Subject: Motor for our gear units

We build geared drives for machine tools and handling lines, and need a flanged servomotor whose shaft carries the gear unit's first pinion. We expect to take 2,000 a year.

It must give 16 N m continuously at 3,000 rpm (5 kW) and 64 N m for 3 s. With the power off it must hold 25 N m and still know its position over many turns. Our inverter has a 560 V link, a 24 V brake output, a thermistor input and a 5 V encoder input.

The flange is IEC FF165: 200 mm across, with a 130 j6 spigot 3.5 mm high and four M10 bolts on 165 mm at 45 degrees. The pinion has 21 teeth, normal module 1.25, 25 degrees right-hand helix and a face from 17.5 to 37.5 mm ahead of the flange face. Two 6 mm oil ways end in our mounting face, 94 mm from the axis and 110 degrees either side of the left-hand horizontal, seen from the motor's front; your flange must close them. Our cables have M23 plugs, 4+4-pole for power and 17-pole for signals, and arrive over the top from the gear end.

Behind the flange there is 400 mm of length and a 170 mm square about the axis. Connectors and lifting points may rise to 130 mm above the axis. The motor may weigh 32 kg and must hang from a hoist.

It works in 40 °C air with coolant spray, against gear oil of up to 90 °C, with no air or water supply. We ask for IP65, balance to G2.5 and 20,000 hours of bearing life at full rating.

You have general machining, grinding, gear cutting, heat treatment, welding, presswork, winding and painting, with outside foundries, forges, die casters, extruders, moulders and the usual catalogue suppliers.

**Design reasoning**

**What the teeth do to the shaft**

The pinion's pitch diameter is 21 × 1.25 / cos 25° = 28.96 mm. At 64 N m the tooth force is 2 × 64 / 0.02896 = 4.42 kN, with 2.06 kN along the shaft and 1.78 kN pushing the gears apart. The thrust reverses with the torque. At 16 N m everything is a quarter of that. These forces hang out in front of the first bearing, so they settle the front end before any electrical question does.

**Filling 400 mm of length**

There is no air or water supply, so the motor either carries a fan or cools through its own skin. My layout comes to 354 mm. A fan and cowl of about 60 mm would take it past 400 mm, and would draw in coolant mist. So it is self-cooled, and heat is the thing to save. An induction rotor makes heat where it can hardly escape, so I choose a permanent-magnet rotor.

The rotor is 74.8 mm across its bandage and 160 mm long. Rated torque asks for a surface shear of 16 / (2 × 0.000703 m³) = 11 kPa, which is modest enough for still air. The stator has 18 slots, a 76 mm bore and a 0.6 mm air gap. Its sheets are 0.35 mm thick to keep the iron loss low. Cogging repeats every 20 degrees with 18 slots and 6 poles, so four rotor segments, each turned 5 degrees on from the last, cover one whole period.

Nine coils of 22 turns give 1.68 N m per ampere: 9.5 A rated and 38 A at peak. The line voltage induced at 3,000 rpm peaks near 430 V, below the 560 V link.

The brake could sit in front, but there it would lie beside the oil seal and the hot gear unit, and push the stator rearward. I put it behind the rear bearing, with the encoder nested partly inside it.

**The frame**

A die-cast barrel is one option. At 1.2 degrees of draft over 245.5 mm, its bore would taper 5 mm a side, all to be machined out again. An aluminium extrusion has no draft and brings its outer channels with it. It is sawn, bored and clamped between a front shield and a rear housing.

Four M6 screws, 260 mm long, run through its thick side walls. An M8 clearance hole there would leave only 0.7 mm to the 134 mm register. I tighten them to 6 N m, about 5 kN each. Friction then holds roughly 0.15 × 20 kN × 0.07 m = 210 N m. The warm aluminium adds another 5 kN per screw, giving 10 kN / 20.1 mm² = 500 MPa, against a yield of 640 MPa for class 8.8. A usual 10 N m would go past yield when hot.

The housing is shrunk over the stator by a nominal 0.1 mm. Aluminium outgrows steel by 0.0015 mm per degree at 130 mm, so that grip ends near 87 °C. Epoxy therefore bonds the stack, and a tab on every sheet sits in a filled groove. An aluminium stop ring behind the stack grows with the housing and stays tight.

**Front shield and bearings**

The front shield is grey iron, because it grows much like the bearing's steel. An aluminium seat of 80 mm would open by about 0.07 mm over 80 degrees and let the pinion wander. It is sand-cast, then turned, with the spigot held true to the bearing seat within 0.025 mm. That sets the gear centre distance.

At rated load the front bearing carries about 1.5 kN radially and 0.52 kN axially, an equivalent of 1.9 kN. A 6207, at 25.5 kN, gives (25.5/1.9)³ million turns, or 13,000 hours: too few. A 6307, at 33 kN, gives 29,000. Rotor weight and magnetic pull bring my estimate to 27,000. It locates the shaft both ways, between shoulders and retaining rings with picked shims.

The rear bearing, a 6205, floats against a wave spring, because housing and shaft differ by about 0.2 mm when warm. It runs in a steel sleeve, since a bare aluminium seat would loosen.

**Fixing the pinion**

Teeth cut directly on the shaft would make the whole 322 mm shaft a case-hardened gear. A bored pinion with a key has too little metal under a 25.8 mm root. So the pinion has a shank that is pressed into the shaft's nose. An 18 mm ground seat centres it and grips with 0.12 × 62 MPa × 1,440 mm² × 9 mm = 96 N m at the loosest fit, against 64. That leaves out the thrust, flattened surfaces and an oiled fit's lower friction. A 16 mm knurl behind it cuts its own grooves as a second hold. What both carry together isn't shown: it has to be worked out, and sample joints twisted, before release. The pinion is 16MnCr5, hobbed and case-hardened; the shaft is C45, with only its seal track hardened.

**Rotor**

Each magnet pulls outward with about 125 N at full speed. Glue holds it and a glass bandage backs the glue. Balance to G2.5 allows about 53 g mm for a rotor of nearly 7 kg. A dished aluminium plate at each end takes balancing putty behind its rim, and that rim, 0.4 mm larger than the bandage, guards it while the stator goes on.

**Brake, encoder and rear housing**

The bought spring-applied brake presses with 940 N on two faces at a mean radius of 37 mm. At a friction of 0.4 that is 28 N m. An optical multi-turn encoder sits in a 1:10 taper in the shaft's end. Its thin torque ring gives 0.5 mm along the shaft, enough for about 0.25 mm of warm growth.

The rear housing carries bearing, brake, sockets and earth screw in one piece, with many pads and openings. At 2,000 a year it is worth a die: A380, with the fits machined afterwards. Its cover is die-cast too.

**Keeping oil and coolant out**

A flinger and an FKM lip seal guard the shaft. The flange gasket is 0.5 mm cork with silicone beads round the oil space, the bolts and the two oil ways. O-rings seal both registers. The tie holes lie outside those rings, so copper washers seal the screw heads. A silicone ring seals the cover sideways.

**Leads**

Phase and thermistor leads pass a lined window in the bearing wall, cross over the brake and end in a keyed plug. From its socket, leads rise through a silicone bush in the roof into the M23 power socket. Brake and encoder have plugs of their own, so each can be unplugged once the cover is off.

**Order of assembly**

The rotor is built, bandaged and balanced first. The flange with its bearing is then pressed on by the inner ring, so no ball carries the force. The stator slides over the rotor, held between centres. Then come the rear housing, tie screws, earth lug, brake, carrier, encoder, plugs and sockets. Cover, eye bolts and flange gasket close the job. The encoder comes out from the rear without disturbing the rotor.

**Check against the request**

- Torque and speed: 16 N m at 3,000 rpm by calculation, but not yet continuously, because of the heat (see below). Whether 64 N m lasts up to full speed is to be tested. The power contacts are rated 30 A and see 38 A for 3 s. That warms them by about 10 K; unless their supplier allows it, the contacts or the peak current must change.
- Holding: met on the brake's rating, 28 N m against 25. That needs a friction of at least 0.36, to be confirmed for a hot lining.
- Position with power off: met by the multi-turn encoder.
- Flange, pinion, plugs and supply voltages: met as given, with a 200 mm flange, 130 j6 spigot, four 11 mm holes for M10 bolts on 165 mm, pinion face 17.5 to 37.5 mm ahead, 4+4 and 17 poles, 24 V brake and 5 V encoder. PTC thermistors serve the inverter's input. The power socket's elbow is set 16 degrees inward; it has to be swung straight ahead when both plugs are on, which puts their axes 41 mm apart.
- Oil ways: covered by the gasket and its beads; their tightness is to be tested.
- Length behind the flange: met, 354.5 mm over the cover screws against 400. Section: met, its flat sides at most 75.4 mm from the axis against 85. Height: met, 117 mm against 130.
- Mass: estimated at 27 kg against 32; to be weighed. A stack 45 mm longer would add about 4.5 kg, at 0.1 kg per mm of iron, copper, magnets, shaft and housing, and leave only 0.5 kg.
- Bearing life: met for fatigue by calculation, 27,000 hours against 20,000. Grease life at 100 to 115 °C is to be worked out from the grease's data and tested.
- Balance: to be proved on each rotor.
- IP65, and the shaft seal against 90 °C gear oil: to be tested.
- Full rating in 40 °C air: missed against 90 °C oil, and still to be tested with cooler oil. I estimate the encoder at 112 °C, with a limit of 120. With 90 °C oil, the highest iron loss and high brake voltage together, the margin is gone. This is the design's weakest point. The stack and its housing must grow into the 45 mm of length still free, to gain skin and lose less in the copper, and with fewer turns, since 22 on a 205 mm stack would induce 430 × 205 / 160 = 551 V. The iron then loses more, so how far to grow, and whether 45 mm is enough, has to be worked out from the encoder's temperature; it costs mass and a longer shaft.
- Hoisting: met by calculation. The flange end weighs 4.3 kg, centred 16 mm behind the flange face; housing, stator and rotor weigh 19.5 kg at 154 mm, and the rear end 3.2 kg at 300 mm. The centre of mass is then at (4.3 × 16 + 19.5 × 154 + 3.2 × 300) / 27 = 149 mm. Two M8 eye bolts stand at 99 and 199 mm, on opposite sides of the axis, and the motor hangs level between them on a two-leg sling. DIN 580 allows each about 100 kg at 45 degrees. With both ahead of the centre it would hang tail-low. Their rings lie in one line, so the sling doesn't bend them sideways. The rear eye ends 72 mm ahead of the signal socket's mouth, which leaves room for the plug. A longer stack moves the centre of mass, and the eyes must then move with it.

The tooth flanks are not ground after hardening, which also stays open. Their noise has to be heard in the gear unit; if it is too loud, they must be ground.

The model that follows still has the 160 mm stack. I won't release it for manufacture until that is put right.

design.py (build123d, millimetres) builds the pieces and their assembly, and ends with product, the parts list, where each made piece names the folder of its shop programs. Its other words: bodies: what moves as one, the first standing still; joins: how the copies of a body hold; joints: a tree, each at 0 in the pose drawn; cables: drawn only; order: each copy with the way it comes from, and how far; show: about six seconds of the product at work; stands: false if it is held, hung or bolted down; mounted: what a wall, door or bench holds; part_of: the larger machine; in_place: wound, tied or threaded where it sits; yearly: how many are made in a year; spec: the ratings, loads, sizes and flows of such a product; drives: what moves each axis; tolerances: datums, sizes and fits that matter, by piece. Part 1 of 3:

FILE: design.py
"""Flanged synchronous servomotor, frame 145, with helical pinion, holding brake and multi-turn encoder.

Pieces on the motor's axis have z rearward and y up. Sizes that end in _AT are stations behind the flange face.
"""
import math

from build123d import *


# Flange: IEC 60072 FF165, for four M10 bolts
FLANGE_D, RIM_T = 200, 11.5
SPIGOT_D, SPIGOT_H, SPIGOT_LAND_D = 130, 3.5, 124
BOLT_CIRCLE, BOLT_HOLE, BOLT_ANGLES = 165, 11, (45, 135, 225, 315)
RECESS_D, RECESS_MOUTH, RECESS_FLOOR, RECESS_DRAFT, RECESS_R = 117, -1.5, 11, 9, 5
HUB_D, HUB_FACE = 83, 9
SPOT_D, SPOT_DEPTH, SPOT_OPEN = 20, 1.5, 140  # seats of the bolt heads, and the degrees of their edge that lie clear of the neck
WEB_BACK, RING_BORE, BOSS_D, BOSS_END, FLANGE_RIB = 19, 120, 94, 48, 6  # back of the casting
SEAL_D, SEAL_W, SEAL_AT, THROAT_D = 52, 7, 11, 48  # seat of a DIN 3760 lip seal
SAND_STOCK, SAND_DRAFT, SAND_R = 2.5, 2, 3
EDGE, FINE_EDGE, LEAD_IN = 0.5, 0.3, 1

# Flange gasket and its sealing beads
GASKET_T, GASKET_BORE, GASKET_HOLE = 0.5, 131, 11.5
BEAD_H = 0.5
BEAD_RINGS = [(143, 151), (164, 167.5), (179, 184.5), (195, FLANGE_D)]
BEAD_EYE = (12.5, 17)
FIELD_R, FIELD_ANGLE, FIELD_BEAD = 94, 110, (22, 26.5)

# Stator housing
FRAME, FACE_W, TUBE_D, CORNER_R = 145, 95, 143.6, 1
HOUSING_AT = 26
REAR_AT, REAR_END = 271.5, 353
CHANNEL = (3, 18)
GROOVES, GROOVE_W, GROOVE_DEPTH = (27.5, 39.5), 6, 0.6
EXTRUDED_BORE, REGISTER_D, REGISTER_H, REGISTER_DEPTH, REGISTER_PLAY = 128, 134, 7, 8, 0.08
REGISTER_LEAD = (0.6, 1.5)  # eases the O-ring in
CORD_BORE, CORD, CORD_GROOVE_D, CORD_GROOVE_W, CORD_GROOVE_AT = 130, 2, 130.8, 2.65, 2  # O-rings on both registers, squeezed 20%
LOCK_W, LOCK_H, LOCK_PLAY = 12, 1, 0.5  # groove for the stator's tab, which the registers' bores take out whole; epoxy fills the play, so the tab bears both ways
STOP_RING_BORE, STOP_RING_L = 124, 12  # shrunk in behind the stack; of the housing's metal, so it stays tight when hot
TIE_X, TIE_Y, TIE_D, TIE_HOLE, TIE_TAP = 62, 37, 6, 6.6, 12
TIE_L, TIE_THREAD_L, TIE_SHANK_D, TIE_HEAD_D, TIE_HEAD_H, TIE_KEY, TIE_KEY_DEPTH = 260, 18, 5.35, 10, 6, 5, 3.3  # head as ISO 4762
TIE_WASHER, WASHER_SEAT_D, WASHER_SEAT_DEPTH = (6.2, 10, 1), 10.2, 0.5  # DIN 7603 A: seals the tie holes, which lie outside the O-rings
DOWEL_SPOT, DOWEL_D, DOWEL_L, DOWEL_DEPTH, DOWEL_SEAT, DOWEL_HOLE = (42.5, -68.5), 4, 12, 7, 3.98, 4.3  # they only clock the shields

# Lifting eyes, DIN 580 M8: side, station, turn; 50 ahead of the centre of mass and 50 behind it, with their rings in one line
EYES = [(39, 99, 38), (-39, 199, 38)]
EYE_OD, EYE_ID, EYE_HEIGHT, EYE_COLLAR_D, EYE_COLLAR_H, EYE_THREAD, EYE_THREAD_L = 36, 20, 20, 20, 6.5, 8, 13

# Rear housing and cover
REAR_HEIGHT, REAR_L, REAR_CORNER_R = 149, REAR_END - REAR_AT, 1.5
DIE_STOCK, DRAFT_OUT, DRAFT_IN, DRAFT_BOSS, DRAFT_REBATE = 0.5, 0.6, 1.2, 4, 5
WALL, ROOF, FLOOR, ROOM_R, DIE_R = 4.5, 5.5, 5, 3, 1
SLEEVE_D, SLEEVE_AT, SLEEVE_END, SLEEVE_FIT, NECK_D, FLOOR_HOLE = 58, 252, 272, 0.1, 67, 42
SLEEVE_PILOT_L, SLEEVE_PILOT_PLAY = 7, 0.2  # the sleeve is tight only in the free neck, clear of the stiff wall, so its bore closes evenly
WINDOW, WINDOW_Y, WINDOW_DRAFT = (27, 17, 5), 51, 4.5  # width, height and corner: the stator's plug passes through
GROMMET_FLANGE, GROMMET_LIP, GROMMET_BORE, GROMMET_T = 1, 0.05, -1.6, 1  # how far its outlines stand outside the window
BUSH_BORE, BUSH_FLANGE, BUSH_L, BUSH_FIT = 15.6, 21, 5.5, 0.4  # lines the holes under the receptacles
PAD_D, PAD_AT, RIB_T, RIB_TOP = 11, 280, 4, 283  # seat of the brake
EARTH_SPOT, EARTH_AT, EARTH_SCREW = (25, 56), 286, (4, 8)  # the boss is spot-faced and kept free of paint
LUG_T, LUG_TURN, EARTH_WASHER = 0.8, -25, (4.3, 8, 0.5)  # a toothed washer on each side of the lug
COLUMN_X, COLUMN_Y, COLUMN_D, COVER_SCREW, COVER_HOLE = 43.3, 69.5, 7, (3, 8), 3.4
COVER_T, COVER_PLAY, LIP = 3, 0.2, 1.8  # the cover seats on metal
COVER_RIM_H, COVER_RIM_T, DRAFT_RIM = 6.5, 3, 2  # carries the gasket and stiffens the cover
COVER_GASKET_H, COVER_GASKET_GAP, COVER_GASKET_SQUEEZE, COVER_GASKET_FIT = 6, 2.8, 0.7, 0.1  # seals sideways on the room's wall, squeezed 20%
GASKET_LEAD = (1.5, 22)  # length of the lead-ins on wall and gasket, and angle of the wall's; the gasket's is twice as steep
REBATE, CORE_PIN_D, CORE_PIN_L = 3.2, 3.6, 7

# Angled M23 receptacles: side, station, swivel
SOCKETS = {"power": (20.5, 295, -16), "signal": (-20.5, 329, 0)}
SOCKET_BASE, SOCKET_BASE_H, SOCKET_SEAL_T, SOCKET_PITCH, SOCKET_SCREW = 26, 6.5, 0.5, 19.8, (3, 10)
SOCKET_SCREW_AT, SOCKET_SHOULDER_H = 5.5, 10
SOCKET_COLLAR_H, SOCKET_AXIS, SOCKET_REACH = 12, 29.5, 43
ELBOW_D, ELBOW_NECK_D, ELBOW_BACK, ELBOW_FRONT = 25.4, 23, 12, 25
SCALLOP_R, SCALLOP_DEPTH, SCALLOP_FRONT = 5, 2.2, 7
BARREL_D, BARREL_NOSE_D, BARREL_NOSE_L, BARREL_BORE = 24.5, 22.6, 8, 20.6
SOCKET_HOLE, SOCKET_WAY, INSERT_BACK, SOCKET_SEAL_FREE = 18, 16, 16, 0.6
PIN_CIRCLE, POWER_PIN_D, AUX_PIN_D, SIGNAL_PIN_D = 12.6, 2, 1, 1
CRIMP_FROM, CRIMP_L, CRIMP_WALL = 18, 4, 0.5  # the barrels lie 5 deep in their chambers: 6.2 of creepage to the shell
EARTH_SPRING_FROM, EARTH_SPRING_W, EARTH_SPRING_T = 12, 4, 0.5  # bonds the shell to the earth contact

# Stator: 18 slots, 6 poles, nine coils of 22 turns in star, 1.68 N m per A
STATOR_SHEET, STACK_AT, STACK_L = 0.35, 82, 160  # thin sheets keep the iron's loss low, and with it the encoder's temperature
STATOR_D, STATOR_BORE = 130, 76
STATOR_FIT = 0.1
SLOTS, TOOTH_W, SLOT_TOP, SLOT_FLOOR, SLOT_MOUTH, SLOT_R = 18, 7, 39.2, 55, 2.5, 2.5
SLOT_TOP_R, LINER_T, LINER_OUT = 0.3, 0.5, 3
WEDGE_T, WEDGE_LEG = 0.5, 3.8  # a cap whose legs lap the liner by 3.5
END_TURN_BORE, END_TURN_D, END_TURN_L, END_TURN_R = 86.5, 116, 22, 6
PTC_D, PTC_L, PTC_R, PTC_ANGLES = 3, 8, 50, (50, 65, 80)

# Rotor: four segments, each 5 degrees on from the last
ROTOR_SHEET, POLES, SEGMENTS, SKEW = 0.5, 6, 4, 5
CORE_D, CORE_PLAY, NUB_W, NUB_H, CORE_HOLE, CORE_HOLE_CIRCLE = 66, 0.06, 5.4, 1, 5, 53
KEYWAY_ANGLES = (SKEW / 2, 360 / POLES + 1.5 * SKEW)  # each with its twin opposite, so that sheets and keys are in balance
SEGMENT_SEATS = [(1, True), (0, True), (0, False), (1, False)]  # which keyways lie on the keys, and whether the segment is turned over
MAGNET_T, MAGNET_ARC, MAGNET_GAP, BANDAGE_T = 4, 50, 0.2, 0.4
PLATE_D, PLATE_T, PLATE_FIT = 75.2, 5, 0.08  # larger than the bandage, which it keeps off the teeth while the stator goes on
PLATE_DISH_D, PLATE_RIM_H = 68, 3  # balancing putty lies against the rim: up to 90 g mm a plate

# Pinion: normal module 1.25, right-hand helix
TEETH, MODULE, HELIX, PRESSURE_ANGLE, BACKLASH = 21, 1.25, 25, 20, 0.08  # flanks are not ground after hardening
PINION_TIP, PINION_W, PINION_FACE_D, TOOTH_CHAMFER = -37.5, 20, 24.5, 1.5
CENTRE_D, CENTRE_MOUTH, CENTRE_DEPTH = 3.2, 5, 6
SHANK_D, SHANK_FIT, SHANK_SEAT_END, SHANK_R = 18, 0.03, 10, 0.8  # s6 in H6; it ends ahead of the front bearing
KNURL_D, KNURL_FIT, SHANK_END = 16, 0.08, 20  # straight knurl DIN 82 RAA 0.8, drawn plain: it cuts its own grooves at any angle

# Shaft
NOSE_D, NOSE_AT, NOSE_END, JOURNAL_D, JOURNAL_AT = 30, PINION_TIP + PINION_W, -6, 35, -4
COLLAR_D, SEAT_D, STEP_D, TAIL_D, HUB_SEAT_D, SHAFT_END = 44, 38, 31, 25, 22, 304
SHANK_BORE_END, BEARING_FIT = 22, 0.01
TRACK_D = 34.9  # ahead of the circlip: within the lip seal's h11 (DIN 3760), and the front bearing passes without scoring it
KEY_W, KEY_SUNK, KEY_PLAY, CORE_KEYS, CORE_KEY_L, HUB_KEY_L = 6, 3.5, 0.2, 2, 70, 16  # DIN 6885 A; the core has two rows of keys, opposite each other
TAPER_D, TAPER, TAPER_L, ENCODER_SCREW, ENCODER_TAP = 9.25, 0.1, 10, (5, 50), 22  # 1:10 encoder seat

# Flinger
FLINGER_D, FLINGER_FLAT_D, FLINGER_AT, FLINGER_H, FLINGER_T, FLINGER_FIT = 51.5, 44.5, 4, 4.3, 0.61, 0.09

# Bearings (bore, outside, width) and DIN 471 / 472 rings (groove diameter, groove width, thickness, height)
FRONT_BEARING, FRONT_BEARING_AT, BEARING_SHOULDER_D, FRONT_SEAT_D = (35, 80, 21), 21, 70, 80.01  # H7: the outer ring has a standing load
REAR_BEARING, REAR_BEARING_AT, FLOAT_PLAY = (25, 52, 15), 254, 0.05  # 0.03 of the play closes when the sleeve is pressed in, which leaves H7
BORE_RING, SHAFT_RING, HUB_RING = (83.5, 2.65, 2.5, 7), (33, 1.6, 1.5, 3.9), (21, 1.3, 1.2, 2.8)
SHIM_T, BORE_SHIM, SHAFT_SHIM = 0.5, (63, 79.8), (35.1, 45)  # DIN 988, picked to leave neither ring of the front bearing any end play
WAVE_OD, WAVE_ID, WAVE_T, WAVE_BITE, WAVE_FREE = 52.1, 45, 0.6, 0.2, 4.5  # 135 N as fitted; drawn only just into its seats
WAVE_GAP = 10  # degrees: the ring is open, and clings in the sleeve

# Limits of the fits over their nominal sizes
SHANK_LIMITS, KNURL_LIMITS = (0.028, 0.039), (KNURL_FIT, 0.18)  # ISO 286 s6, and over the knurl's crests
JOURNAL_LIMITS, TAIL_LIMITS, FRONT_SEAT_LIMITS = (0.002, 0.013), (0.002, 0.011), (0, 0.03)  # ISO 286 k5, k5 and H7
SLEEVE_LIMITS, PLATE_LIMITS = (SLEEVE_FIT, 0.12), (-0.105, -PLATE_FIT)  # aluminium round steel: both stay tight at 125 C
FLINGER_LIMITS = (-0.15, -0.03)
STATOR_SEAT_LIMITS = (-0.04, 0)  # ISO 286 M7
STATOR_LIMITS, STOP_RING_LIMITS = (0.03, 0.14), (STATOR_FIT, 0.16)  # the ring grips even where the largest stack widens the seat
SPIGOT_LIMITS, SPIGOT_RUN_OUT = (-0.011, 0.014), 0.025  # j6 to IEC 60072, and true to the bearing seat: it sets the pinion's centre distance

# Spring-applied brake: its springs press with 940 N, and 1.5 T in the inner pole pulls 1350 N
BRAKE_D, BRAKE_BORE, BRAKE_CIRCLE, BRAKE_SCREW, BRAKE_PLAY = 106, 58, 95, (5, 45), 0.1
END_PLATE_T, DISC_T, ARMATURE_T, BRAKE_GAP, BRAKE_END = 3, 5, 5, 0.2, 312
DISC_D, LINING_BORE, COIL_ID, COIL_OD, COIL_L, SPACER_D = 84, 64, 69, 86, 12.8, 8
BRAKE_SPRINGS, BRAKE_SPRING_D, BRAKE_SPRING_DEPTH = 8, 6.5, 14
SPLINE_AT, SPLINE_L, SPLINE_D, SPLINE_TEETH = 279, 20, 36, 12
BRAKE_FLAT, BRAKE_LEADS_AT = 52, 302
VARISTOR_D, VARISTOR_T, VARISTOR_ANGLE = 14, 4, 205

# Keyed inner plugs (width, height, length) and their sockets
SOCKET_WALL, PLUG_KEY, PLUG_FIT = 1.5, (3, 0.7), 0.04
STATOR_PLUG, STATOR_PLUG_SPOT, STATOR_PLUG_AT, STATOR_SOCKET = (19, 10, 15), (-22, 59), 315, (308, 325)
PHASE_POLES, PTC_POLES = [(-6, -2.5), (0, -2.5), (6, -2.5)], [(-3, 2.5), (3, 2.5)]
FOOT_T, FOOT_CIRCLE, FOOT_ANGLES, FOOT_SCREW = 2, 90, (104, 120), (3, 6)
BRAKE_PLUG, BRAKE_PLUG_AT, BRAKE_SOCKET, BRAKE_POLES = (8, 5, 13), 303, (296, 309), (-2, 2)

# Encoder and its carrier
CARRIER_T, CARRIER_PILOT_D, CARRIER_PILOT_H, CARRIER_BORE = 5, 102, 2, 75  # it centres on the rim of the brake, and only the ears of the torque ring lie on it
ENCODER_D, ENCODER_AT, ENCODER_END, ENCODER_SHAFT_D, ENCODER_SCREW_AT = 56, 307, 346, 12, 334
ENCODER_RING_D, ENCODER_RING_T, EAR_X, EAR_W, EAR_SCREW = 71, 0.5, 42, 9, (3, 5)
RING_SLOT, RING_BRIDGE = (60, 63), 8
CODE_DISC_AT, BOARD_AT, BOARD_T = 325, 329, 1.6
PLUG, PLUG_Y = (13, 6, 9), 19

# Sizes that follow
AXIS_HEIGHT = FLANGE_D / 2
HOUSING_L = REAR_AT - HOUSING_AT
STACK_END = STACK_AT + STACK_L
STATOR_COUNT, ROTOR_COUNT = round(STACK_L / STATOR_SHEET), round(STACK_L / ROTOR_SHEET)
STOP_RING_AT = STACK_AT + STATOR_COUNT * STATOR_SHEET
SEGMENT_L = STACK_L / SEGMENTS
FRONT_BEARING_END = FRONT_BEARING_AT + FRONT_BEARING[2]
REAR_BEARING_END = REAR_BEARING_AT + REAR_BEARING[2]
PITCH_D = TEETH * MODULE / math.cos(math.radians(HELIX))
TIP_D, ROOT_D = PITCH_D + 2 * MODULE, PITCH_D - 2.5 * MODULE
DISC_AT = PAD_AT + END_PLATE_T
ARMATURE_AT = DISC_AT + DISC_T
MAGNET_BODY_AT = ARMATURE_AT + ARMATURE_T + BRAKE_GAP
LEDGE_AT = REAR_END - REBATE
LEADS_AT = STACK_END + LINER_OUT + END_TURN_L
CORE_KEY_AT, HUB_KEY_AT = STACK_AT + STACK_L / 2, SPLINE_AT + SPLINE_L / 2
CORE_KEYWAY, HUB_KEYWAY = (SEAT_D, CORE_KEY_AT, CORE_KEYS * CORE_KEY_L + KEY_PLAY), (HUB_SEAT_D, HUB_KEY_AT, HUB_KEY_L + KEY_PLAY)
KEYWAYS = {0: [CORE_KEYWAY, HUB_KEYWAY], 180: [CORE_KEYWAY]}
CORE_KEYWAYS = [angle + side for angle in KEYWAY_ANGLES for side in KEYWAYS]
BORE_RING_AT, SHAFT_RING_AT = FRONT_BEARING_END + SHIM_T, FRONT_BEARING_AT - SHIM_T - SHAFT_RING[2]
BORE_GROOVE_AT = BORE_RING_AT + BORE_RING[2] - BORE_RING[1]
WASHER_AT, CARRIER_END = REAR_AT + FLOOR - WASHER_SEAT_DEPTH, BRAKE_END + CARRIER_T
LUG_AT = EARTH_AT + EARTH_WASHER[2]
UP, DOWN = (Align.CENTER, Align.CENTER, Align.MIN), (Align.CENTER, Align.CENTER, Align.MAX)


def slope(degrees):
    return math.tan(math.radians(degrees))


def polar(r, degrees):
    return r * math.cos(math.radians(degrees)), r * math.sin(math.radians(degrees))


def corners(x, y):
    return [(x, y), (-x, y), (-x, -y), (x, -y)]


def diagonals(circle):
    return [polar(circle / 2, angle) for angle in BOLT_ANGLES]


def outline(points, plane=Plane.XY):
    """A closed outline; a third number rounds that corner."""
    with BuildSketch() as sketch:
        Polygon(*[p[:2] for p in points], align=None)
        for x, y, radius in (p for p in points if len(p) == 3):
            fillet(sketch.vertices().sort_by_distance((x, y, 0))[0], radius)
    return plane * sketch.sketch


def section(points):
    """Half section of a round piece from (r, z) corners."""
    return outline(points, Plane.XZ)


def band(bore, outside, start, end, edge=0):
    """Half section of a plain ring, with broken edges if asked."""
    a, b = bore / 2, outside / 2
    if not edge:
        return section([(a, start), (b, start), (b, end), (a, end)])
    return section([(a, start + edge), (a + edge, start), (b - edge, start), (b, start + edge), (b, end - edge), (b - edge, end), (a + edge, end), (a, end - edge)])


def frame_corners(height=FRAME, grow=0.0, outer=CORNER_R, inner=CORNER_R):
    """The square with stepped corners, grown evenly all round."""
    a, b, w = FRAME / 2 + grow, height / 2 + grow, FACE_W / 2 + grow
    n = math.sqrt((TUBE_D / 2) ** 2 - (FACE_W / 2) ** 2) + grow * slope(22.5)
    quarter = [(a, w, outer), (n, w, inner), (w, n, inner), (w, b, outer)]
    half = quarter + [(-x, y, r) for x, y, r in reversed(quarter)]
    return half + [(-x, -y, r) for x, y, r in half]


def frame_outline(z, *sizes, **named):
    return outline(frame_corners(*sizes, **named), Plane.XY.offset(z))


def tap_drill(thread):
    return thread - {3: 0.5, 4: 0.7, 5: 0.8, 6: 1, 8: 1.2}[thread]


def blind_hole(d, depth, thread=0, thread_depth=0):
    """A drilled hole with its point, sunk along -z; a thread stands at its major diameter."""
    mouth = [(thread / 2, 0), (thread / 2, -thread_depth), (d / 2, -thread_depth)] if thread else [(d / 2 + 0.3, 0), (d / 2, -0.3)]
    with BuildPart() as hole:
        revolve(section([(0, 0), *mouth, (d / 2, -depth), (0, -depth - d / 2 * slope(31))]), Axis.Z)
    return hole.part


def tapped_hole(thread, depth):
    return blind_hole(tap_drill(thread), depth + 2, thread, depth)


def register_outline(way):
    """Spigot with O-ring groove and lead-in, from its shoulder at z = 0 along way."""
    r, g, a, b = (REGISTER_D - REGISTER_PLAY) / 2, CORD_GROOVE_D / 2, CORD_GROOVE_AT, CORD_GROOVE_AT + CORD_GROOVE_W
    return [(x, way * z) for x, z in [(r, 0), (r, a), (g, a), (g, b), (r, b), (r, REGISTER_H - LEAD_IN), (r - EDGE, REGISTER_H)]]


# ---------------------------------------------------------------- flange end

def flange_casting():
    """The iron casting with its machining stock; it parts at the back of the rim."""
    s, t = SAND_STOCK, slope(SAND_DRAFT)
    recess = lambda z: RECESS_D / 2 - (z - RECESS_MOUTH) * slope(RECESS_DRAFT)
    hub = lambda z: HUB_D / 2 + (z - HUB_FACE) * slope(RECESS_DRAFT)
    ring_end, throat, seat = HOUSING_AT + REGISTER_H + s, THROAT_D / 2 - s, FRONT_BEARING[1] / 2 - s
    with BuildPart() as casting:
        revolve(section([
            (throat - EDGE, RIM_T), (throat, HUB_FACE - s), (hub(HUB_FACE - s), HUB_FACE - s), (hub(RECESS_FLOOR), RECESS_FLOOR, 2),
            (recess(RECESS_FLOOR), RECESS_FLOOR, RECESS_R), (recess(-SPIGOT_H - s), -SPIGOT_H - s), (SPIGOT_D / 2 + s, -SPIGOT_H - s),
            (SPIGOT_D / 2 + s + EDGE / 2, -s, SAND_R), (FLANGE_D / 2 + s - EDGE, -s), (FLANGE_D / 2 + s, RIM_T),
            (REGISTER_D / 2 + s + (ring_end - RIM_T) * t, RIM_T), (REGISTER_D / 2 + s, ring_end),
            (RING_BORE / 2, ring_end), (RING_BORE / 2 - (ring_end - WEB_BACK) * t, WEB_BACK, SAND_R),
            (BOSS_D / 2 + (BOSS_END + s - WEB_BACK) * t, WEB_BACK, SAND_R), (BOSS_D / 2, BOSS_END + s),
            (seat, BOSS_END + s), (seat - LEAD_IN, FRONT_BEARING_AT + s, SAND_R), (throat, FRONT_BEARING_AT + s)]), Axis.Z)
        with BuildSketch(Plane.XY.offset(RIM_T)):  # neck that matches the housing
            add(frame_outline(0, grow=(HOUSING_AT - RIM_T) * t, outer=SAND_R, inner=2 * SAND_R))
        neck = extrude(amount=HOUSING_AT + s - RIM_T, taper=SAND_DRAFT, mode=Mode.PRIVATE)
        add(neck - Cylinder(REGISTER_D / 2, BOSS_END, align=UP, mode=Mode.PRIVATE))
        root = [e for e in casting.edges().filter_by_position(Axis.Z, RIM_T - 0.01, RIM_T + 0.01) if REGISTER_D / 2 < math.hypot(*tuple(e @ 0.5)[:2]) < FLANGE_D / 2]
        fillet(root, SAND_R)
        fillet(casting.edges().filter_by_position(Axis.Z, HOUSING_AT + s - 0.01, HOUSING_AT + s + 0.01).filter_by(lambda e: math.hypot(*tuple(e @ 0.5)[:2]) < REGISTER_D / 2 + s + 1), SAND_R / 2)
        with BuildSketch(Plane.XY.offset(WEB_BACK - 1)):  # ribs from the bearing boss to the ring
            with PolarLocations((BOSS_D + RING_BORE) / 4, 6):
                Rectangle((RING_BORE - BOSS_D) / 2 + 4, FLANGE_RIB + 1)
        extrude(amount=HOUSING_AT + REGISTER_H - WEB_BACK - 1, taper=2 * SAND_DRAFT)
        hollow = [e for e in casting.edges(Select.NEW) if BOSS_D / 2 - 1 < math.hypot(*tuple(e @ 0.5)[:2]) < RING_BORE / 2 + 1]
        fillet(hollow, 2)
    return casting.part


def make_flange_shield():
    seat, groove = FRONT_SEAT_D / 2, BORE_GROOVE_AT + BORE_RING[1]
    inward = (SPIGOT_LAND_D - RECESS_D) / 2, RECESS_MOUTH + SPIGOT_H
    spot_edge = section([(SPOT_D / 2 - EDGE, RIM_T - 2 * EDGE), (SPOT_D / 2 + 2 * EDGE, RIM_T + EDGE), (SPOT_D / 2 - EDGE, RIM_T + EDGE)])
    with BuildPart() as shield:
        add(flange_casting())
        revolve(section([
            (SEAL_D / 2 + EDGE, HUB_FACE), (HUB_D / 2 - FINE_EDGE, HUB_FACE), (HUB_D / 2 + FINE_EDGE, HUB_FACE + 2 * FINE_EDGE),
            (HUB_D / 2 + 1, HUB_FACE), (RECESS_D / 2 - inward[0], RECESS_MOUTH + inward[1]),
            (SPIGOT_LAND_D / 2, -SPIGOT_H), (SPIGOT_D / 2 - EDGE, -SPIGOT_H), (SPIGOT_D / 2, EDGE - SPIGOT_H), (SPIGOT_D / 2, 0),
            (FLANGE_D / 2 - EDGE, 0), (FLANGE_D / 2, EDGE), (FLANGE_D / 2, RIM_T - EDGE), (FLANGE_D / 2 - 2 * EDGE, RIM_T + EDGE), (FLANGE_D / 2 - 2 * EDGE, HOUSING_AT),
            *[(r, HOUSING_AT + z) for r, z in register_outline(1)],
            (BOSS_D / 2 + 3, HOUSING_AT + REGISTER_H), (BOSS_D / 2 + 3, BOSS_END), (seat + LEAD_IN, BOSS_END), (seat, BOSS_END - LEAD_IN),
            (seat, groove), (BORE_RING[0] / 2, groove), (BORE_RING[0] / 2, BORE_GROOVE_AT), (seat, BORE_GROOVE_AT),
            (seat, FRONT_BEARING_AT), (BEARING_SHOULDER_D / 2, FRONT_BEARING_AT), (BEARING_SHOULDER_D / 2, FRONT_BEARING_AT - 1),
            (THROAT_D / 2, FRONT_BEARING_AT - 1), (THROAT_D / 2, SEAL_AT + SEAL_W), (SEAL_D / 2, SEAL_AT + SEAL_W),
            (SEAL_D / 2, HUB_FACE + LEAD_IN)]), Axis.Z, mode=Mode.INTERSECT)
        with Locations(*[(x, y, HOUSING_AT) for x, y in diagonals(BOLT_CIRCLE)]):
            CounterBoreHole(BOLT_HOLE / 2, SPOT_D / 2, HOUSING_AT - RIM_T + SPOT_DEPTH)
        chamfer(shield.edges(Select.LAST).filter_by(GeomType.CIRCLE).filter_by(lambda e: math.isclose(e.radius, BOLT_HOLE / 2)), FINE_EDGE)
        with Locations(*[Rot(0, 0, angle) * Pos(BOLT_CIRCLE / 2, 0) for angle in BOLT_ANGLES]):
            add(revolve(Rot(0, 0, -SPOT_OPEN / 2) * spot_edge, Axis.Z, SPOT_OPEN, mode=Mode.PRIVATE), mode=Mode.SUBTRACT)
        with Locations(*[(x, y, HOUSING_AT) for x, y in corners(TIE_X, TIE_Y)]):
            add(tapped_hole(TIE_D, TIE_TAP), mode=Mode.SUBTRACT)
        with Locations((*DOWEL_SPOT, HOUSING_AT)):
            add(blind_hole(DOWEL_HOLE, DOWEL_DEPTH + 1), mode=Mode.SUBTRACT)
    return shield.part


def make_flange_gasket():
    with BuildPart() as gasket:
        with BuildSketch():
            Circle(FLANGE_D / 2)
            Circle(GASKET_BORE / 2, mode=Mode.SUBTRACT)
            with Locations(*diagonals(BOLT_CIRCLE)):
                Circle(GASKET_HOLE / 2, mode=Mode.SUBTRACT)
        extrude(amount=GASKET_T)
    return gasket.part


def make_sealing_bead():
    """Raised elastomer lines that seal the oil space, the bolts and the gear unit's two oil ways."""
    with BuildPart() as bead:
        with BuildSketch():
            for inner, outer in reversed(BEAD_RINGS):
                Circle(outer / 2)
                Circle(inner / 2, mode=Mode.SUBTRACT)
            with Locations(*diagonals(BOLT_CIRCLE)):
                Circle(BEAD_EYE[1] / 2)
                Circle(BEAD_EYE[0] / 2, mode=Mode.SUBTRACT)
            with Locations(polar(FIELD_R, FIELD_ANGLE), polar(FIELD_R, -FIELD_ANGLE)):
                Circle(FIELD_BEAD[1] / 2)
                Circle(FIELD_BEAD[0] / 2, mode=Mode.SUBTRACT)
            Circle(BEAD_RINGS[-1][0] / 2 + 1, mode=Mode.INTERSECT)
        extrude(amount=BEAD_H)
        revolve(band(*BEAD_RINGS[-1], 0, BEAD_H), Axis.Z)
    return bead.part


def make_lip_seal():
    r, shaft = SEAL_D / 2, TRACK_D / 2
    with BuildPart() as seal:
        revolve(section([(r + 0.02, 0), (r + 0.02, SEAL_W - 0.6), (r - 0.6, SEAL_W), (shaft + 0.8, SEAL_W), (shaft + 0.8, 4), (shaft - 0.03, 2.2), (shaft - 0.03, 1.8),
                         (shaft + 1, 0.8), (shaft + 2.8, 0.8), (shaft + 2.4, SEAL_W - 2), (r - 2, SEAL_W - 2), (r - 1.6, 0)]), Axis.Z)
    return seal.part


def flinger_faces():
    """Front and back face of the flinger's sheet, each from the collar's end to the skirt's edge."""
    t, bore, flat, rim = FLINGER_T, (TRACK_D - FLINGER_FIT) / 2, FLINGER_FLAT_D / 2, FLINGER_D / 2
    front = [(bore, FLINGER_H), (bore, 0, 2 * t), (flat, 0, 2 * t), (rim, rim - flat)]
    back = [(bore + t, FLINGER_H), (bore + t, t, t), (flat - t * slope(22.5), t, t), (rim, rim - flat + t * math.sqrt(2))]
    return front, back


def make_flinger():
    front, back = flinger_faces()
    with BuildPart() as flinger:
        revolve(section(front + back[::-1]), Axis.Z)
    return flinger.part


# ---------------------------------------------------------------- housings

def housing_profile():
    """The extruded section without its hollows."""
    with BuildSketch() as profile:
        add(frame_outline(0))
        with Locations(*corners(FRAME / 2, sum(CHANNEL) / 2)):
            Rectangle(10, CHANNEL[1] - CHANNEL[0], mode=Mode.SUBTRACT)
        with BuildSketch(mode=Mode.ADD):
            Circle(TUBE_D / 2)
            Rectangle(FRAME, FACE_W, mode=Mode.INTERSECT)
            Rectangle(FRAME, 2 * CHANNEL[1], mode=Mode.INTERSECT)
        with Locations(*[spot for y in GROOVES for spot in corners(FRAME / 2, y)]):
            Rectangle(2 * GROOVE_DEPTH, GROOVE_W, mode=Mode.SUBTRACT)
    return profile.sketch


def housing_bore():
    """The extruded hollow, with the groove for the stator's tab."""
    with BuildSketch() as bore:
        Circle(EXTRUDED_BORE / 2)
        Rectangle(LOCK_W, STATOR_D / 2 + LOCK_H, align=(Align.CENTER, Align.MAX))
    return bore.sketch


def make_stator_housing():
    r, shoulder, end, (flare, lead) = REGISTER_D / 2, STACK_AT - HOUSING_AT, HOUSING_L, REGISTER_LEAD
    with BuildPart() as housing:
        extrude(housing_profile() - housing_bore(), end, dir=(0, 0, 1))
        revolve(section([(0, 0), (r + flare, 0), (r, lead), (r, REGISTER_DEPTH), (EXTRUDED_BORE / 2, REGISTER_DEPTH), (EXTRUDED_BORE / 2, shoulder),
                         (STATOR_D / 2, shoulder), (STATOR_D / 2, end - REGISTER_DEPTH - LEAD_IN), (STATOR_D / 2 + EDGE, end - REGISTER_DEPTH),
                         (r, end - REGISTER_DEPTH), (r, end - lead), (r + flare, end), (0, end)]), Axis.Z, mode=Mode.SUBTRACT)
        with Locations(*corners(TIE_X, TIE_Y)):
            Hole(TIE_HOLE / 2)
        with Locations(Location((*DOWEL_SPOT, 0), (180, 0, 0)), Location((*DOWEL_SPOT, end))):
            add(blind_hole(DOWEL_SEAT, DOWEL_DEPTH + 1), mode=Mode.SUBTRACT)
        with Locations(*[Location((-side, FRAME / 2, at - HOUSING_AT), (-90, 0, 0)) for side, at, _ in EYES]):
            add(tapped_hole(EYE_THREAD, EYE_THREAD_L + 2), mode=Mode.SUBTRACT)
    return housing.part


def make_stop_ring():
    with BuildPart() as ring:
        revolve(band(STOP_RING_BORE, STATOR_D + STATOR_FIT, 0, STOP_RING_L, EDGE), Axis.Z)
    return ring.part


def rebate_corners(grow=0.0):
    """Outline of the cover's rebate at its ledge."""
    rim = REAR_L * slope(DRAFT_OUT)
    return frame_corners(REAR_HEIGHT - 2 * rim, rim - LIP + grow, ROOM_R + grow, ROOM_R - grow)


def past_screws(points, distance):
    """An outline whose upper and lower corners are cut off, this far inside the cover's screws."""
    top, line = max(y for _, y, _ in points), COLUMN_X + COLUMN_Y - distance * math.sqrt(2)
    led = []
    for x, y, r in points:
        cut = [(x, math.copysign(line - abs(x), y), r), (math.copysign(line - top, x), y, r)]
        led += [(x, y, r)] if abs(y) < top else cut if x * y > 0 else cut[::-1]
    return led


def room_corners(grow=0.0):
    """Outline of the rear housing's room at its ledge."""
    room = (LEDGE_AT - REAR_AT - FLOOR) * slope(DRAFT_IN) + grow
    return past_screws(frame_corners(REAR_HEIGHT + 2 * (WALL - ROOF), room - WALL, max(ROOM_R + room, 2), ROOM_R - grow), COLUMN_D / 2 - grow)


def draw_down(points, z, depth, draft):
    """An outline at z that narrows toward the front."""
    return extrude(outline([(x, -y, r) for x, y, r in reversed(points)], Plane((0, 0, z), x_dir=(1, 0, 0), z_dir=(0, 0, -1))), depth, taper=draft, mode=Mode.PRIVATE)


def window_outline(z, grow=0.0):
    width, height, corner = WINDOW
    with BuildSketch() as window:
        with Locations((0, WINDOW_Y)):
            RectangleRounded(width + 2 * grow, height + 2 * grow, corner + grow)
    return Plane.XY.offset(z) * window.sketch


def rear_casting():
    """The die casting with its machining stock; it parts at the rear rim."""
    s, ledge, t = DIE_STOCK, LEDGE_AT - REAR_AT, slope(DRAFT_BOSS)
    pad, neck, seat = PAD_AT - REAR_AT, SLEEVE_AT - REAR_AT - s, SLEEVE_END - REAR_AT - s
    lead, flare = GASKET_LEAD
    with BuildPart() as casting:
        rim = [(x, y + s * (y > REAR_HEIGHT / 2), REAR_CORNER_R) for x, y, _ in frame_corners(REAR_HEIGHT, REAR_L * slope(DRAFT_OUT))]
        add(draw_down(rim, REAR_L, REAR_L + s, DRAFT_OUT))
        add(draw_down(room_corners(), ledge, ledge - FLOOR, DRAFT_IN), mode=Mode.SUBTRACT)
        add(draw_down(rebate_corners(REBATE * slope(DRAFT_REBATE)), REAR_L, REBATE, DRAFT_REBATE), mode=Mode.SUBTRACT)
        add(draw_down(room_corners(lead * slope(flare)), ledge, 1.5 * lead, flare), mode=Mode.SUBTRACT)
        # register ring and bearing neck
        ring, ring_bore = REGISTER_D / 2 + s, REGISTER_D / 2 - ROOF
        revolve(section([(ring + REGISTER_H * t, 0), (ring, -REGISTER_H - s), (ring_bore + REGISTER_H * t, -REGISTER_H - s), (ring_bore, 0)]), Axis.Z)
        revolve(section([(0, 0), (NECK_D / 2 - neck * t / 2 + 2, 0), (NECK_D / 2 - neck * t / 2, -2.5), (NECK_D / 2, neck), (0, neck)]), Axis.Z)
        revolve(section([(0, neck), (SLEEVE_D / 2 - s / 2, neck), (SLEEVE_D / 2 - s / 2 + neck * t * 0.55, seat), (FLOOR_HOLE / 2 + FLOOR * t * 1.5, seat),
                         (FLOOR_HOLE / 2, FLOOR), (0, FLOOR)]), Axis.Z, mode=Mode.SUBTRACT)
        # pads and centring ribs of the brake, earth boss
        with BuildSketch(Plane.XY.offset(FLOOR)):
            with PolarLocations((BRAKE_CIRCLE + TUBE_D - WALL) / 4, 4, 45):
                Rectangle((TUBE_D - WALL - BRAKE_CIRCLE) / 2, RIB_T + 1)
        extrude(amount=RIB_TOP - REAR_AT - FLOOR, taper=DRAFT_REBATE)
        with Locations(*[(x, y, FLOOR) for x, y in diagonals(BRAKE_CIRCLE)]):
            Cone(PAD_D / 2 + EDGE, PAD_D / 2, pad + s - FLOOR, align=UP)
        with Locations((*EARTH_SPOT, FLOOR)):
            Cone(PAD_D / 2 - EDGE, EARTH_SCREW[0], EARTH_AT + s - REAR_AT - FLOOR, align=UP)
        fillet(casting.edges().filter_by_position(Axis.Z, FLOOR - 0.01, FLOOR + 0.01).filter_by(lambda e: math.hypot(*tuple(e @ 0.5)[:2]) > FLOOR_HOLE / 2 + 1), DIE_R)
        with Locations(*[(x, y, -s) for x, y in corners(*DOWEL_SPOT) + diagonals(BRAKE_CIRCLE)]):  # cored where metal gathers
            Cone(CORE_PIN_D / 2, CORE_PIN_D / 2 - CORE_PIN_L * t, CORE_PIN_L, align=UP, mode=Mode.SUBTRACT)
        extrude(window_outline(-s), FLOOR + s, taper=WINDOW_DRAFT, mode=Mode.SUBTRACT)
    return casting.part


def make_lead_grommet():
    """Lines the window of the stator's leads; its lip springs out behind the wall."""
    front = -DIE_STOCK - GROMMET_T
    with BuildPart() as grommet:
        extrude(window_outline(front, GROMMET_FLANGE), GROMMET_T)
        extrude(window_outline(-DIE_STOCK), FLOOR + DIE_STOCK, taper=WINDOW_DRAFT)
        extrude(window_outline(FLOOR, GROMMET_LIP), GROMMET_T, taper=30)
        extrude(window_outline(front, GROMMET_BORE), FLOOR + GROMMET_T - front, mode=Mode.SUBTRACT)
    return grommet.part


def make_roof_bush():
    """z = 0 lies against the inside of the roof."""
    bore, seat, draft = BUSH_BORE / 2, (SOCKET_HOLE + BUSH_FIT) / 2, BUSH_L * slope(1)
    with BuildPart() as bush:
        revolve(section([(bore, -GROMMET_T), (BUSH_FLANGE / 2, -GROMMET_T), (BUSH_FLANGE / 2, 0), (seat, 0), (seat - draft, BUSH_L - EDGE),
                         (seat - EDGE, BUSH_L), (bore + draft, BUSH_L)]), Axis.Z)
    return bush.part


def socket_screw_spots():
    """Across and along the rear housing's roof."""
    return [(-side + x, at - REAR_AT + z) for side, at, _ in SOCKETS.values() for x, z in corners(SOCKET_PITCH / 2, SOCKET_PITCH / 2)]


def rear_outline(z, grow):
    """Outline of the rear housing, with its roof milled level, at z behind the joint face."""
    draft = (REAR_L - z) * slope(DRAFT_OUT)
    points = frame_corners(REAR_HEIGHT, z * slope(DRAFT_OUT) + grow, REAR_CORNER_R - draft + grow, REAR_CORNER_R + draft - grow)
    return outline([(x, min(y, REAR_HEIGHT / 2 + grow), r) for x, y, r in points])


def make_rear_housing():
    pad, neck, seat, top = PAD_AT - REAR_AT, SLEEVE_AT - REAR_AT, SLEEVE_END - REAR_AT, REAR_HEIGHT / 2
    pilot, rib, bevel = (BRAKE_D + BRAKE_PLAY) / 2, RIB_TOP - REAR_AT, FINE_EDGE + 1
    with BuildPart() as housing:
        add(rear_casting())
        revolve(section([(FRAME, 0), *register_outline(-1), (NECK_D / 2 + 5, -REGISTER_H), (NECK_D / 2 + 5, neck), (SLEEVE_D / 2 + EDGE, neck),
                         (SLEEVE_D / 2, neck + LEAD_IN), (SLEEVE_D / 2, seat), (0, seat), (0, 2 * neck), (FRAME, 2 * neck)]), Axis.Z, mode=Mode.SUBTRACT)
        revolve(section([(0, pad), (pilot, pad), (pilot, rib - EDGE), (pilot + EDGE, rib), (0, rib)]), Axis.Z, mode=Mode.SUBTRACT)
        with Locations((0, top, 0)):
            Box(FRAME, 5, 2 * REAR_L + 2, align=(Align.CENTER, Align.MIN, Align.CENTER), mode=Mode.SUBTRACT)
        # broken edges: round the joint face, round the rim, and along both sides of the roof
        for end, way in ((0, -1), (REAR_L, 1)):
            plane = Plane((0, 0, end - way * bevel), x_dir=(way, 0, 0), z_dir=(0, 0, way))
            slab = extrude(outline(corners(FRAME, FRAME), plane), bevel, mode=Mode.PRIVATE)
            add(slab - extrude(plane * rear_outline(end, bevel - FINE_EDGE), bevel, taper=45, mode=Mode.PRIVATE), mode=Mode.SUBTRACT)
        for side in (1, -1):
            wedge = [(side * (FACE_W / 2 + x), top + y) for x, y in ((-bevel, bevel - FINE_EDGE), (bevel - FINE_EDGE, -bevel), (bevel, bevel))]
            extrude(outline(wedge), REAR_L + 1, dir=(side * slope(DRAFT_OUT), 0, 1), mode=Mode.SUBTRACT)
        with Locations(*[(x, y, -1) for x, y in corners(TIE_X, TIE_Y)]):
            Cylinder(TIE_HOLE / 2, pad + 2, align=UP, mode=Mode.SUBTRACT)
        with Locations(*[(x, y, WASHER_AT - REAR_AT) for x, y in corners(TIE_X, TIE_Y)], (*EARTH_SPOT, EARTH_AT - REAR_AT)):  # spot faces
            Cylinder(WASHER_SEAT_D / 2, 2 * DIE_R, align=UP, mode=Mode.SUBTRACT)
        with Locations(*[(x, y, -1) for x, y in diagonals(BRAKE_CIRCLE)]):
            Cylinder(BRAKE_SCREW[0] / 2, pad + 2, align=UP, mode=Mode.SUBTRACT)
        with Locations(Location((*DOWEL_SPOT, 0), (180, 0, 0))):
            add(blind_hole(DOWEL_HOLE, DOWEL_DEPTH + 1), mode=Mode.SUBTRACT)
        with Locations((*EARTH_SPOT, EARTH_AT - REAR_AT)):
            add(tapped_hole(EARTH_SCREW[0], EARTH_SCREW[1] + 1), mode=Mode.SUBTRACT)
        with Locations(*[(x, y, LEDGE_AT - REAR_AT) for x, y in corners(COLUMN_X, COLUMN_Y)]):
            add(tapped_hole(COVER_SCREW[0], COVER_SCREW[1] - 2), mode=Mode.SUBTRACT)
        with BuildSketch(Plane((0, top, 0), x_dir=(1, 0, 0), z_dir=(0, -1, 0))):
            with Locations(*[(-side, at - REAR_AT) for side, at, _ in SOCKETS.values()]):
                Circle(SOCKET_HOLE / 2)
            with Locations(*socket_screw_spots()):
                Circle(SOCKET_SCREW[0] / 2)
        extrude(amount=ROOF + 1, mode=Mode.SUBTRACT)
    return housing.part


def tie_screw_outline():
    """The headed blank before its thread is rolled; z = 0 under the head."""
    r, head = TIE_SHANK_D / 2, TIE_HEAD_D / 2
    return [(0, -TIE_L), (r - EDGE, -TIE_L), (r, EDGE - TIE_L), (r, -0.3), (r + 0.3, 0), (head - 0.3, 0), (head, 0.3), (head, TIE_HEAD_H - EDGE), (head - EDGE, TIE_HEAD_H), (0, TIE_HEAD_H)]


def make_tie_screw():
    with BuildPart() as screw:
        revolve(section(tie_screw_outline()), Axis.Z)
        revolve(band(0, TIE_D, EDGE - TIE_L, TIE_THREAD_L - TIE_L), Axis.Z)
        with BuildSketch(Plane.XY.offset(TIE_HEAD_H)):
            RegularPolygon(TIE_KEY / 2, 6, major_radius=False)
        extrude(amount=-TIE_KEY_DEPTH, mode=Mode.SUBTRACT)
    return screw.part


def sleeve_outline():
    """The sleeve's outside from its mouth to its pilot."""
    seat, pilot, end = (SLEEVE_D + SLEEVE_FIT) / 2, (SLEEVE_D - SLEEVE_PILOT_PLAY) / 2, SLEEVE_END - SLEEVE_AT
    return [(seat - EDGE, 0), (seat, EDGE), (seat, end - SLEEVE_PILOT_L), (pilot, end - SLEEVE_PILOT_L + LEAD_IN), (pilot, end - EDGE), (pilot - EDGE, end)]


def make_bearing_sleeve():
    bore, end = (REAR_BEARING[1] + FLOAT_PLAY) / 2, SLEEVE_END - SLEEVE_AT
    with BuildPart() as sleeve:
        revolve(section([(bore, EDGE), (bore + EDGE, 0), *sleeve_outline(), (bore + EDGE, end), (bore, end - EDGE)]), Axis.Z)
    return sleeve.part


def cover_casting():
    """z = 0 lies on the ledge; it parts at the outer face."""
    inside = -COVER_GASKET_GAP - COVER_RIM_T + COVER_RIM_H * slope(DRAFT_BOSS)
    with BuildPart() as casting:
        add(draw_down(rebate_corners(COVER_T * slope(DRAFT_RIM) - COVER_PLAY), COVER_T, COVER_T, DRAFT_RIM))
        add(draw_down(room_corners(-COVER_GASKET_GAP), 0, COVER_RIM_H, DRAFT_RIM))
        extrude(outline(room_corners(inside), Plane.XY.offset(-COVER_RIM_H)), COVER_RIM_H, dir=(0, 0, 1), taper=DRAFT_BOSS, mode=Mode.SUBTRACT)
        floor = casting.faces().filter_by(Plane.XY).filter_by_position(Axis.Z, -0.01, 0.01).sort_by(SortBy.AREA)
        fillet(floor[-1].edges() + floor[0].inner_wires()[0].edges(), EDGE)
    return casting.part


def make_rear_cover():
    with BuildPart() as cover:
        add(cover_casting())
        with Locations(*[(x, y, COVER_T) for x, y in corners(COLUMN_X, COLUMN_Y)]):
            Hole(COVER_HOLE / 2)
    return cover.part


def make_cover_gasket():
    """Moulded to the cover's rim; z = 0 lies against the plate."""
    lead, flare = GASKET_LEAD
    land = COVER_GASKET_H - lead
    with BuildPart() as gasket:
        add(draw_down(room_corners(COVER_GASKET_SQUEEZE), 0, land, DRAFT_IN))
        extrude(gasket.faces().sort_by(Axis.Z)[0], lead, taper=2 * flare)
        add(draw_down(room_corners(-COVER_GASKET_GAP - COVER_GASKET_FIT), 0, COVER_RIM_H, DRAFT_RIM), mode=Mode.SUBTRACT)
    return gasket.part


# ---------------------------------------------------------------- stator

def slot_side(x, inset=0.0):
    """Half width of a slot between parallel teeth."""
    half = 180 / SLOTS
    return x * slope(half) - (TOOTH_W / 2 + inset) / math.cos(math.radians(half))


def slot_wall(start, inset=0.0):
    """Flanks and floor of the slot on +x, from start outward and back."""
    floor, r = SLOT_FLOOR - inset, SLOT_R - inset
    return [(start, -slot_side(start, inset)), (floor, -slot_side(floor, inset), r), (floor, slot_side(floor, inset), r), (start, slot_side(start, inset))]

def slot_corners():
    top, left, right, back = slot_wall(SLOT_TOP)
    mouth, bore = SLOT_MOUTH / 2, STATOR_BORE / 2 - 2
    return [(bore, -mouth), (SLOT_TOP, -mouth), (*top, SLOT_TOP_R), left, right, (*back, SLOT_TOP_R), (SLOT_TOP, mouth), (bore, mouth)]


def stator_disc():
    """The stack's outside, with its tab."""
    with BuildSketch() as disc:
        Circle((STATOR_D + STATOR_FIT) / 2)
        with Locations((0, -STATOR_D / 2)):
            RectangleRounded(LOCK_W - 2 * LOCK_PLAY, 2 * (LOCK_H - LOCK_PLAY), 0.3)
    return disc.sketch


def make_stator_lamination():
    with BuildPart() as lamination:
        with BuildSketch():
            add(stator_disc())
            Circle(STATOR_BORE / 2, mode=Mode.SUBTRACT)
            with PolarLocations(0, SLOTS):
                add(outline(slot_corners()), mode=Mode.SUBTRACT)
        extrude(amount=STATOR_SHEET)
    return lamination.part


def make_stator_bond():
    """The epoxy in the tab's groove; its film round the rest of the stack is too thin to draw."""
    with BuildPart() as bond:
        with BuildSketch():
            add(housing_bore())
            add(stator_disc(), mode=Mode.SUBTRACT)
        extrude(amount=STACK_L)
    return bond.part


def make_slot_liner():
    start = SLOT_TOP + SLOT_TOP_R
    with BuildPart() as liner:
        extrude(outline(slot_wall(start) + slot_wall(start, LINER_T)[::-1]), STACK_L + 2 * LINER_OUT, dir=(0, 0, 1))
    return liner.part


def wedge_inside():
    """The cap's face toward the wire, from the end of one leg to the end of the other."""
    roof, end = SLOT_TOP + WEDGE_T, SLOT_TOP + WEDGE_LEG
    side = [(end, slot_side(end, LINER_T)), (end, slot_side(end, LINER_T + WEDGE_T)), (roof, slot_side(roof, LINER_T + WEDGE_T))]
    return side + [(x, -y) for x, y in reversed(side)]


def make_slot_wedge():
    """Cap under the tooth tips; its legs lie inside the liner."""
    back = slot_side(SLOT_TOP, LINER_T)
    with BuildPart() as wedge:
        extrude(outline([(SLOT_TOP, -back), *wedge_inside()[::-1], (SLOT_TOP, back)]), STACK_L + 2 * LINER_OUT, dir=(0, 0, 1))
    return wedge.part


def make_winding():
    """Coil sides in the slots, and the laced end turns as two rings."""
    length, a, b = STACK_L + 2 * LINER_OUT, END_TURN_BORE / 2, END_TURN_D / 2  # wire, aramid sheets between the phases and resin as one solid
    with BuildPart() as winding:
        with BuildSketch(Plane.XY.offset(-LEAD_IN)):
            with PolarLocations(0, SLOTS):
                add(outline(slot_wall(SLOT_TOP, LINER_T)[1:-1] + wedge_inside()))
        extrude(amount=length + 2 * LEAD_IN)
        for root, tip in ((0, -END_TURN_L), (length, length + END_TURN_L)):
            revolve(section([(a, root), (b, root, END_TURN_R / 2), (b, tip, END_TURN_R / 3), (a, tip, END_TURN_R / 2)]), Axis.Z)
        with Locations(*[(*polar(PTC_R, angle), length + END_TURN_L) for angle in PTC_ANGLES]):
            Cylinder(PTC_D / 2 + 0.05, PTC_L, align=DOWN, mode=Mode.SUBTRACT)
    return winding.part


def make_thermistor():
    with BuildPart() as bead:
        Cylinder(PTC_D / 2, PTC_L, align=DOWN)
        fillet(bead.edges().filter_by(GeomType.CIRCLE), 0.5)
    return bead.part


# ---------------------------------------------------------------- rotor

def shaft_outline():
    """The shaft's outside from nose to tail, without its ring grooves."""
    nose, track, journal, tail = NOSE_D / 2, TRACK_D / 2, (JOURNAL_D + BEARING_FIT) / 2, (TAIL_D + BEARING_FIT) / 2
    collar, seat, step, hub = COLLAR_D / 2, SEAT_D / 2, STEP_D / 2, (HUB_SEAT_D - BEARING_FIT) / 2
    collar_end, seat_end = STACK_AT - PLATE_T, STACK_END + PLATE_T + LEAD_IN
    return [(nose - EDGE, NOSE_AT), (nose, NOSE_AT + EDGE), (nose, NOSE_END), (track - LEAD_IN, NOSE_END), (track, JOURNAL_AT),
            (track, SHAFT_RING_AT), (journal, SHAFT_RING_AT + SHAFT_RING[1]), (journal, FRONT_BEARING_END),
            (collar - EDGE, FRONT_BEARING_END), (collar, FRONT_BEARING_END + EDGE), (collar, collar_end - EDGE), (collar - EDGE, collar_end), (seat, collar_end),
            (seat, seat_end - LEAD_IN), (seat - EDGE, seat_end), (step, seat_end), (step, REAR_BEARING_AT), (tail, REAR_BEARING_AT),
            (tail, SPLINE_AT - EDGE), (tail - EDGE, SPLINE_AT), (hub, SPLINE_AT), (hub, SHAFT_END - LEAD_IN), (hub - LEAD_IN, SHAFT_END)]


def shaft_bore():
    """The pinion's seat and the smaller bore for its knurl, from the nose inward."""
    seat, grip, step = SHANK_D / 2, KNURL_D / 2, SHANK_SEAT_END + LEAD_IN
    return [(seat + LEAD_IN, NOSE_AT), (seat, NOSE_AT + LEAD_IN), (seat, step), (grip + EDGE, step), (grip, step + LEAD_IN), (grip, SHANK_END + 1)]


def make_shaft():
    pilot, mouth = (KNURL_D - EDGE) / 2, TAPER_D / 2
    with BuildPart() as shaft:
        revolve(section([(0, SHANK_BORE_END + pilot * slope(31)), (pilot, SHANK_BORE_END), (pilot, SHANK_END + 1), *shaft_bore()[::-1], *shaft_outline(),
                         (mouth, SHAFT_END), (mouth - TAPER_L * TAPER / 2, SHAFT_END - TAPER_L), (0, SHAFT_END - TAPER_L)]), Axis.Z)
        revolve(band(SHAFT_RING[0], COLLAR_D, SHAFT_RING_AT, SHAFT_RING_AT + SHAFT_RING[1]), Axis.Z, mode=Mode.SUBTRACT)
        revolve(band(HUB_RING[0], TAIL_D, SPLINE_AT + SPLINE_L, SPLINE_AT + SPLINE_L + HUB_RING[1]), Axis.Z, mode=Mode.SUBTRACT)
        with Locations((0, 0, SHAFT_END)):
            add(tapped_hole(ENCODER_SCREW[0], ENCODER_TAP), mode=Mode.SUBTRACT)
        for side, keyways in KEYWAYS.items():
            for d, at, length in keyways:
                with BuildSketch(Plane.YZ.rotated((0, 0, side)).offset(d / 2 - KEY_SUNK)):
                    with Locations((0, at)):
                        SlotOverall(length, KEY_W, rotation=90)
                extrude(amount=KEY_W, mode=Mode.SUBTRACT)
    return shaft.part


def gear_outline():
    """Transverse section of the involute teeth, one tooth on +x."""
    alpha = math.atan(slope(PRESSURE_ANGLE) / math.cos(math.radians(HELIX)))
    base = PITCH_D / 2 * math.cos(alpha)
    involute = lambda a: math.tan(a) - a
    half = lambda r: math.degrees(math.pi / 2 / TEETH - BACKLASH / PITCH_D + involute(alpha) - involute(math.acos(min(base / r, 1))))
    radii = [base + (TIP_D / 2 + 0.2 - base) * (k / 4) ** 1.5 for k in range(5)]
    pitch, root = 360 / TEETH, ROOT_D / 2
    with BuildSketch() as teeth:
        with BuildLine():
            for k in range(TEETH):
                rise = [polar(r, k * pitch - half(r)) for r in radii]
                fall = [polar(r, k * pitch + half(r)) for r in reversed(radii)]
                Spline(*rise)
                Line(rise[-1], fall[0])
                Spline(*fall)
                ThreePointArc(fall[-1], polar(root, (k + 0.5) * pitch), polar(base, (k + 1) * pitch - half(base)))
        make_face()
    return teeth.sketch


def pinion_outline():
    """The turned blank from its front face to the shank's end."""
    tip, face, shank, end = TIP_D / 2, PINION_FACE_D / 2, (SHANK_D + SHANK_FIT) / 2, SHANK_END - PINION_TIP
    knurl, step = (KNURL_D + KNURL_FIT) / 2, SHANK_SEAT_END - PINION_TIP
    return [(face, 0), (tip, TOOTH_CHAMFER), (tip, PINION_W - TOOTH_CHAMFER), (face, PINION_W), (shank, PINION_W, SHANK_R),
            (shank, step - LEAD_IN), (shank - EDGE, step), (knurl, step), (knurl, end - LEAD_IN), (knurl - EDGE, end)]


def make_pinion():
    """Teeth and shank are cut and ground between the same two centres."""
    twist, end = math.degrees(PINION_W * slope(HELIX) / (PITCH_D / 2)), SHANK_END - PINION_TIP
    centre, sink = CENTRE_D / 2, (CENTRE_MOUTH - CENTRE_D) / 2 / slope(30)
    centre_hole = [(0, CENTRE_DEPTH + centre * slope(31)), (centre, CENTRE_DEPTH), (centre, sink), (CENTRE_MOUTH / 2, 0)]
    with BuildPart() as pinion:
        add(Solid.extrude_linear_with_rotation(gear_outline().face(), (0, 0, 0), (0, 0, PINION_W), twist))
        Cylinder(PINION_FACE_D / 2 - 1, end, align=UP)
        revolve(section([*centre_hole, *pinion_outline(), *[(r, end - z) for r, z in reversed(centre_hole)]]), Axis.Z, mode=Mode.INTERSECT)
    return pinion.part


def keyway_corners():
    w, top = (KEY_W + CORE_PLAY) / 2, SEAT_D / 2 + KEY_W - KEY_SUNK + 0.3
    return [(SEAT_D / 2 - 3, -w), (top, -w, 0.3), (top, w, 0.3), (SEAT_D / 2 - 3, w)]


def make_rotor_lamination():
    with BuildPart() as lamination:
        with BuildSketch():
            Circle(CORE_D / 2)
            with PolarLocations(CORE_D / 2, POLES, 180 / POLES):  # nubs that space the magnets
                RectangleRounded(2 * NUB_H, NUB_W, 0.3)
            Circle((SEAT_D + CORE_PLAY) / 2, mode=Mode.SUBTRACT)
            with PolarLocations(CORE_HOLE_CIRCLE / 2, POLES):
                Circle(CORE_HOLE / 2, mode=Mode.SUBTRACT)
            with Locations(*[Rot(0, 0, angle) for angle in CORE_KEYWAYS]):
                add(outline(keyway_corners()), mode=Mode.SUBTRACT)
        extrude(amount=ROTOR_SHEET)
    return lamination.part


def make_magnet():
    with BuildPart() as magnet:
        revolve(Rot(0, 0, -MAGNET_ARC / 2) * band(CORE_D, CORE_D + 2 * MAGNET_T, MAGNET_GAP / 2, SEGMENT_L - MAGNET_GAP / 2), Axis.Z, MAGNET_ARC)
    return magnet.part


def make_bandage():
    with BuildPart() as bandage:
        revolve(band(CORE_D + 2 * MAGNET_T, CORE_D + 2 * (MAGNET_T + BANDAGE_T), 0, STACK_L), Axis.Z)
    return bandage.part


def make_balancing_plate():
    """z = 0 lies against the core."""
    bore, rim, dish, top = (SEAT_D - PLATE_FIT) / 2, PLATE_D / 2, PLATE_DISH_D / 2, PLATE_T + PLATE_RIM_H
    with BuildPart() as plate:
        revolve(section([(bore, EDGE), (bore + EDGE, 0), (rim - EDGE, 0), (rim, EDGE), (rim, top - LEAD_IN), (rim - LEAD_IN, top), (dish, top), (dish, PLATE_T),
                         (bore + EDGE, PLATE_T), (bore, PLATE_T - EDGE)]), Axis.Z)
    return plate.part


def make_key(length):
    with BuildPart() as key:
        with BuildSketch():
            SlotOverall(length, KEY_W)
        extrude(amount=KEY_W)
        chamfer(key.edges().filter_by(Plane.XY), 0.3)
    return key.part
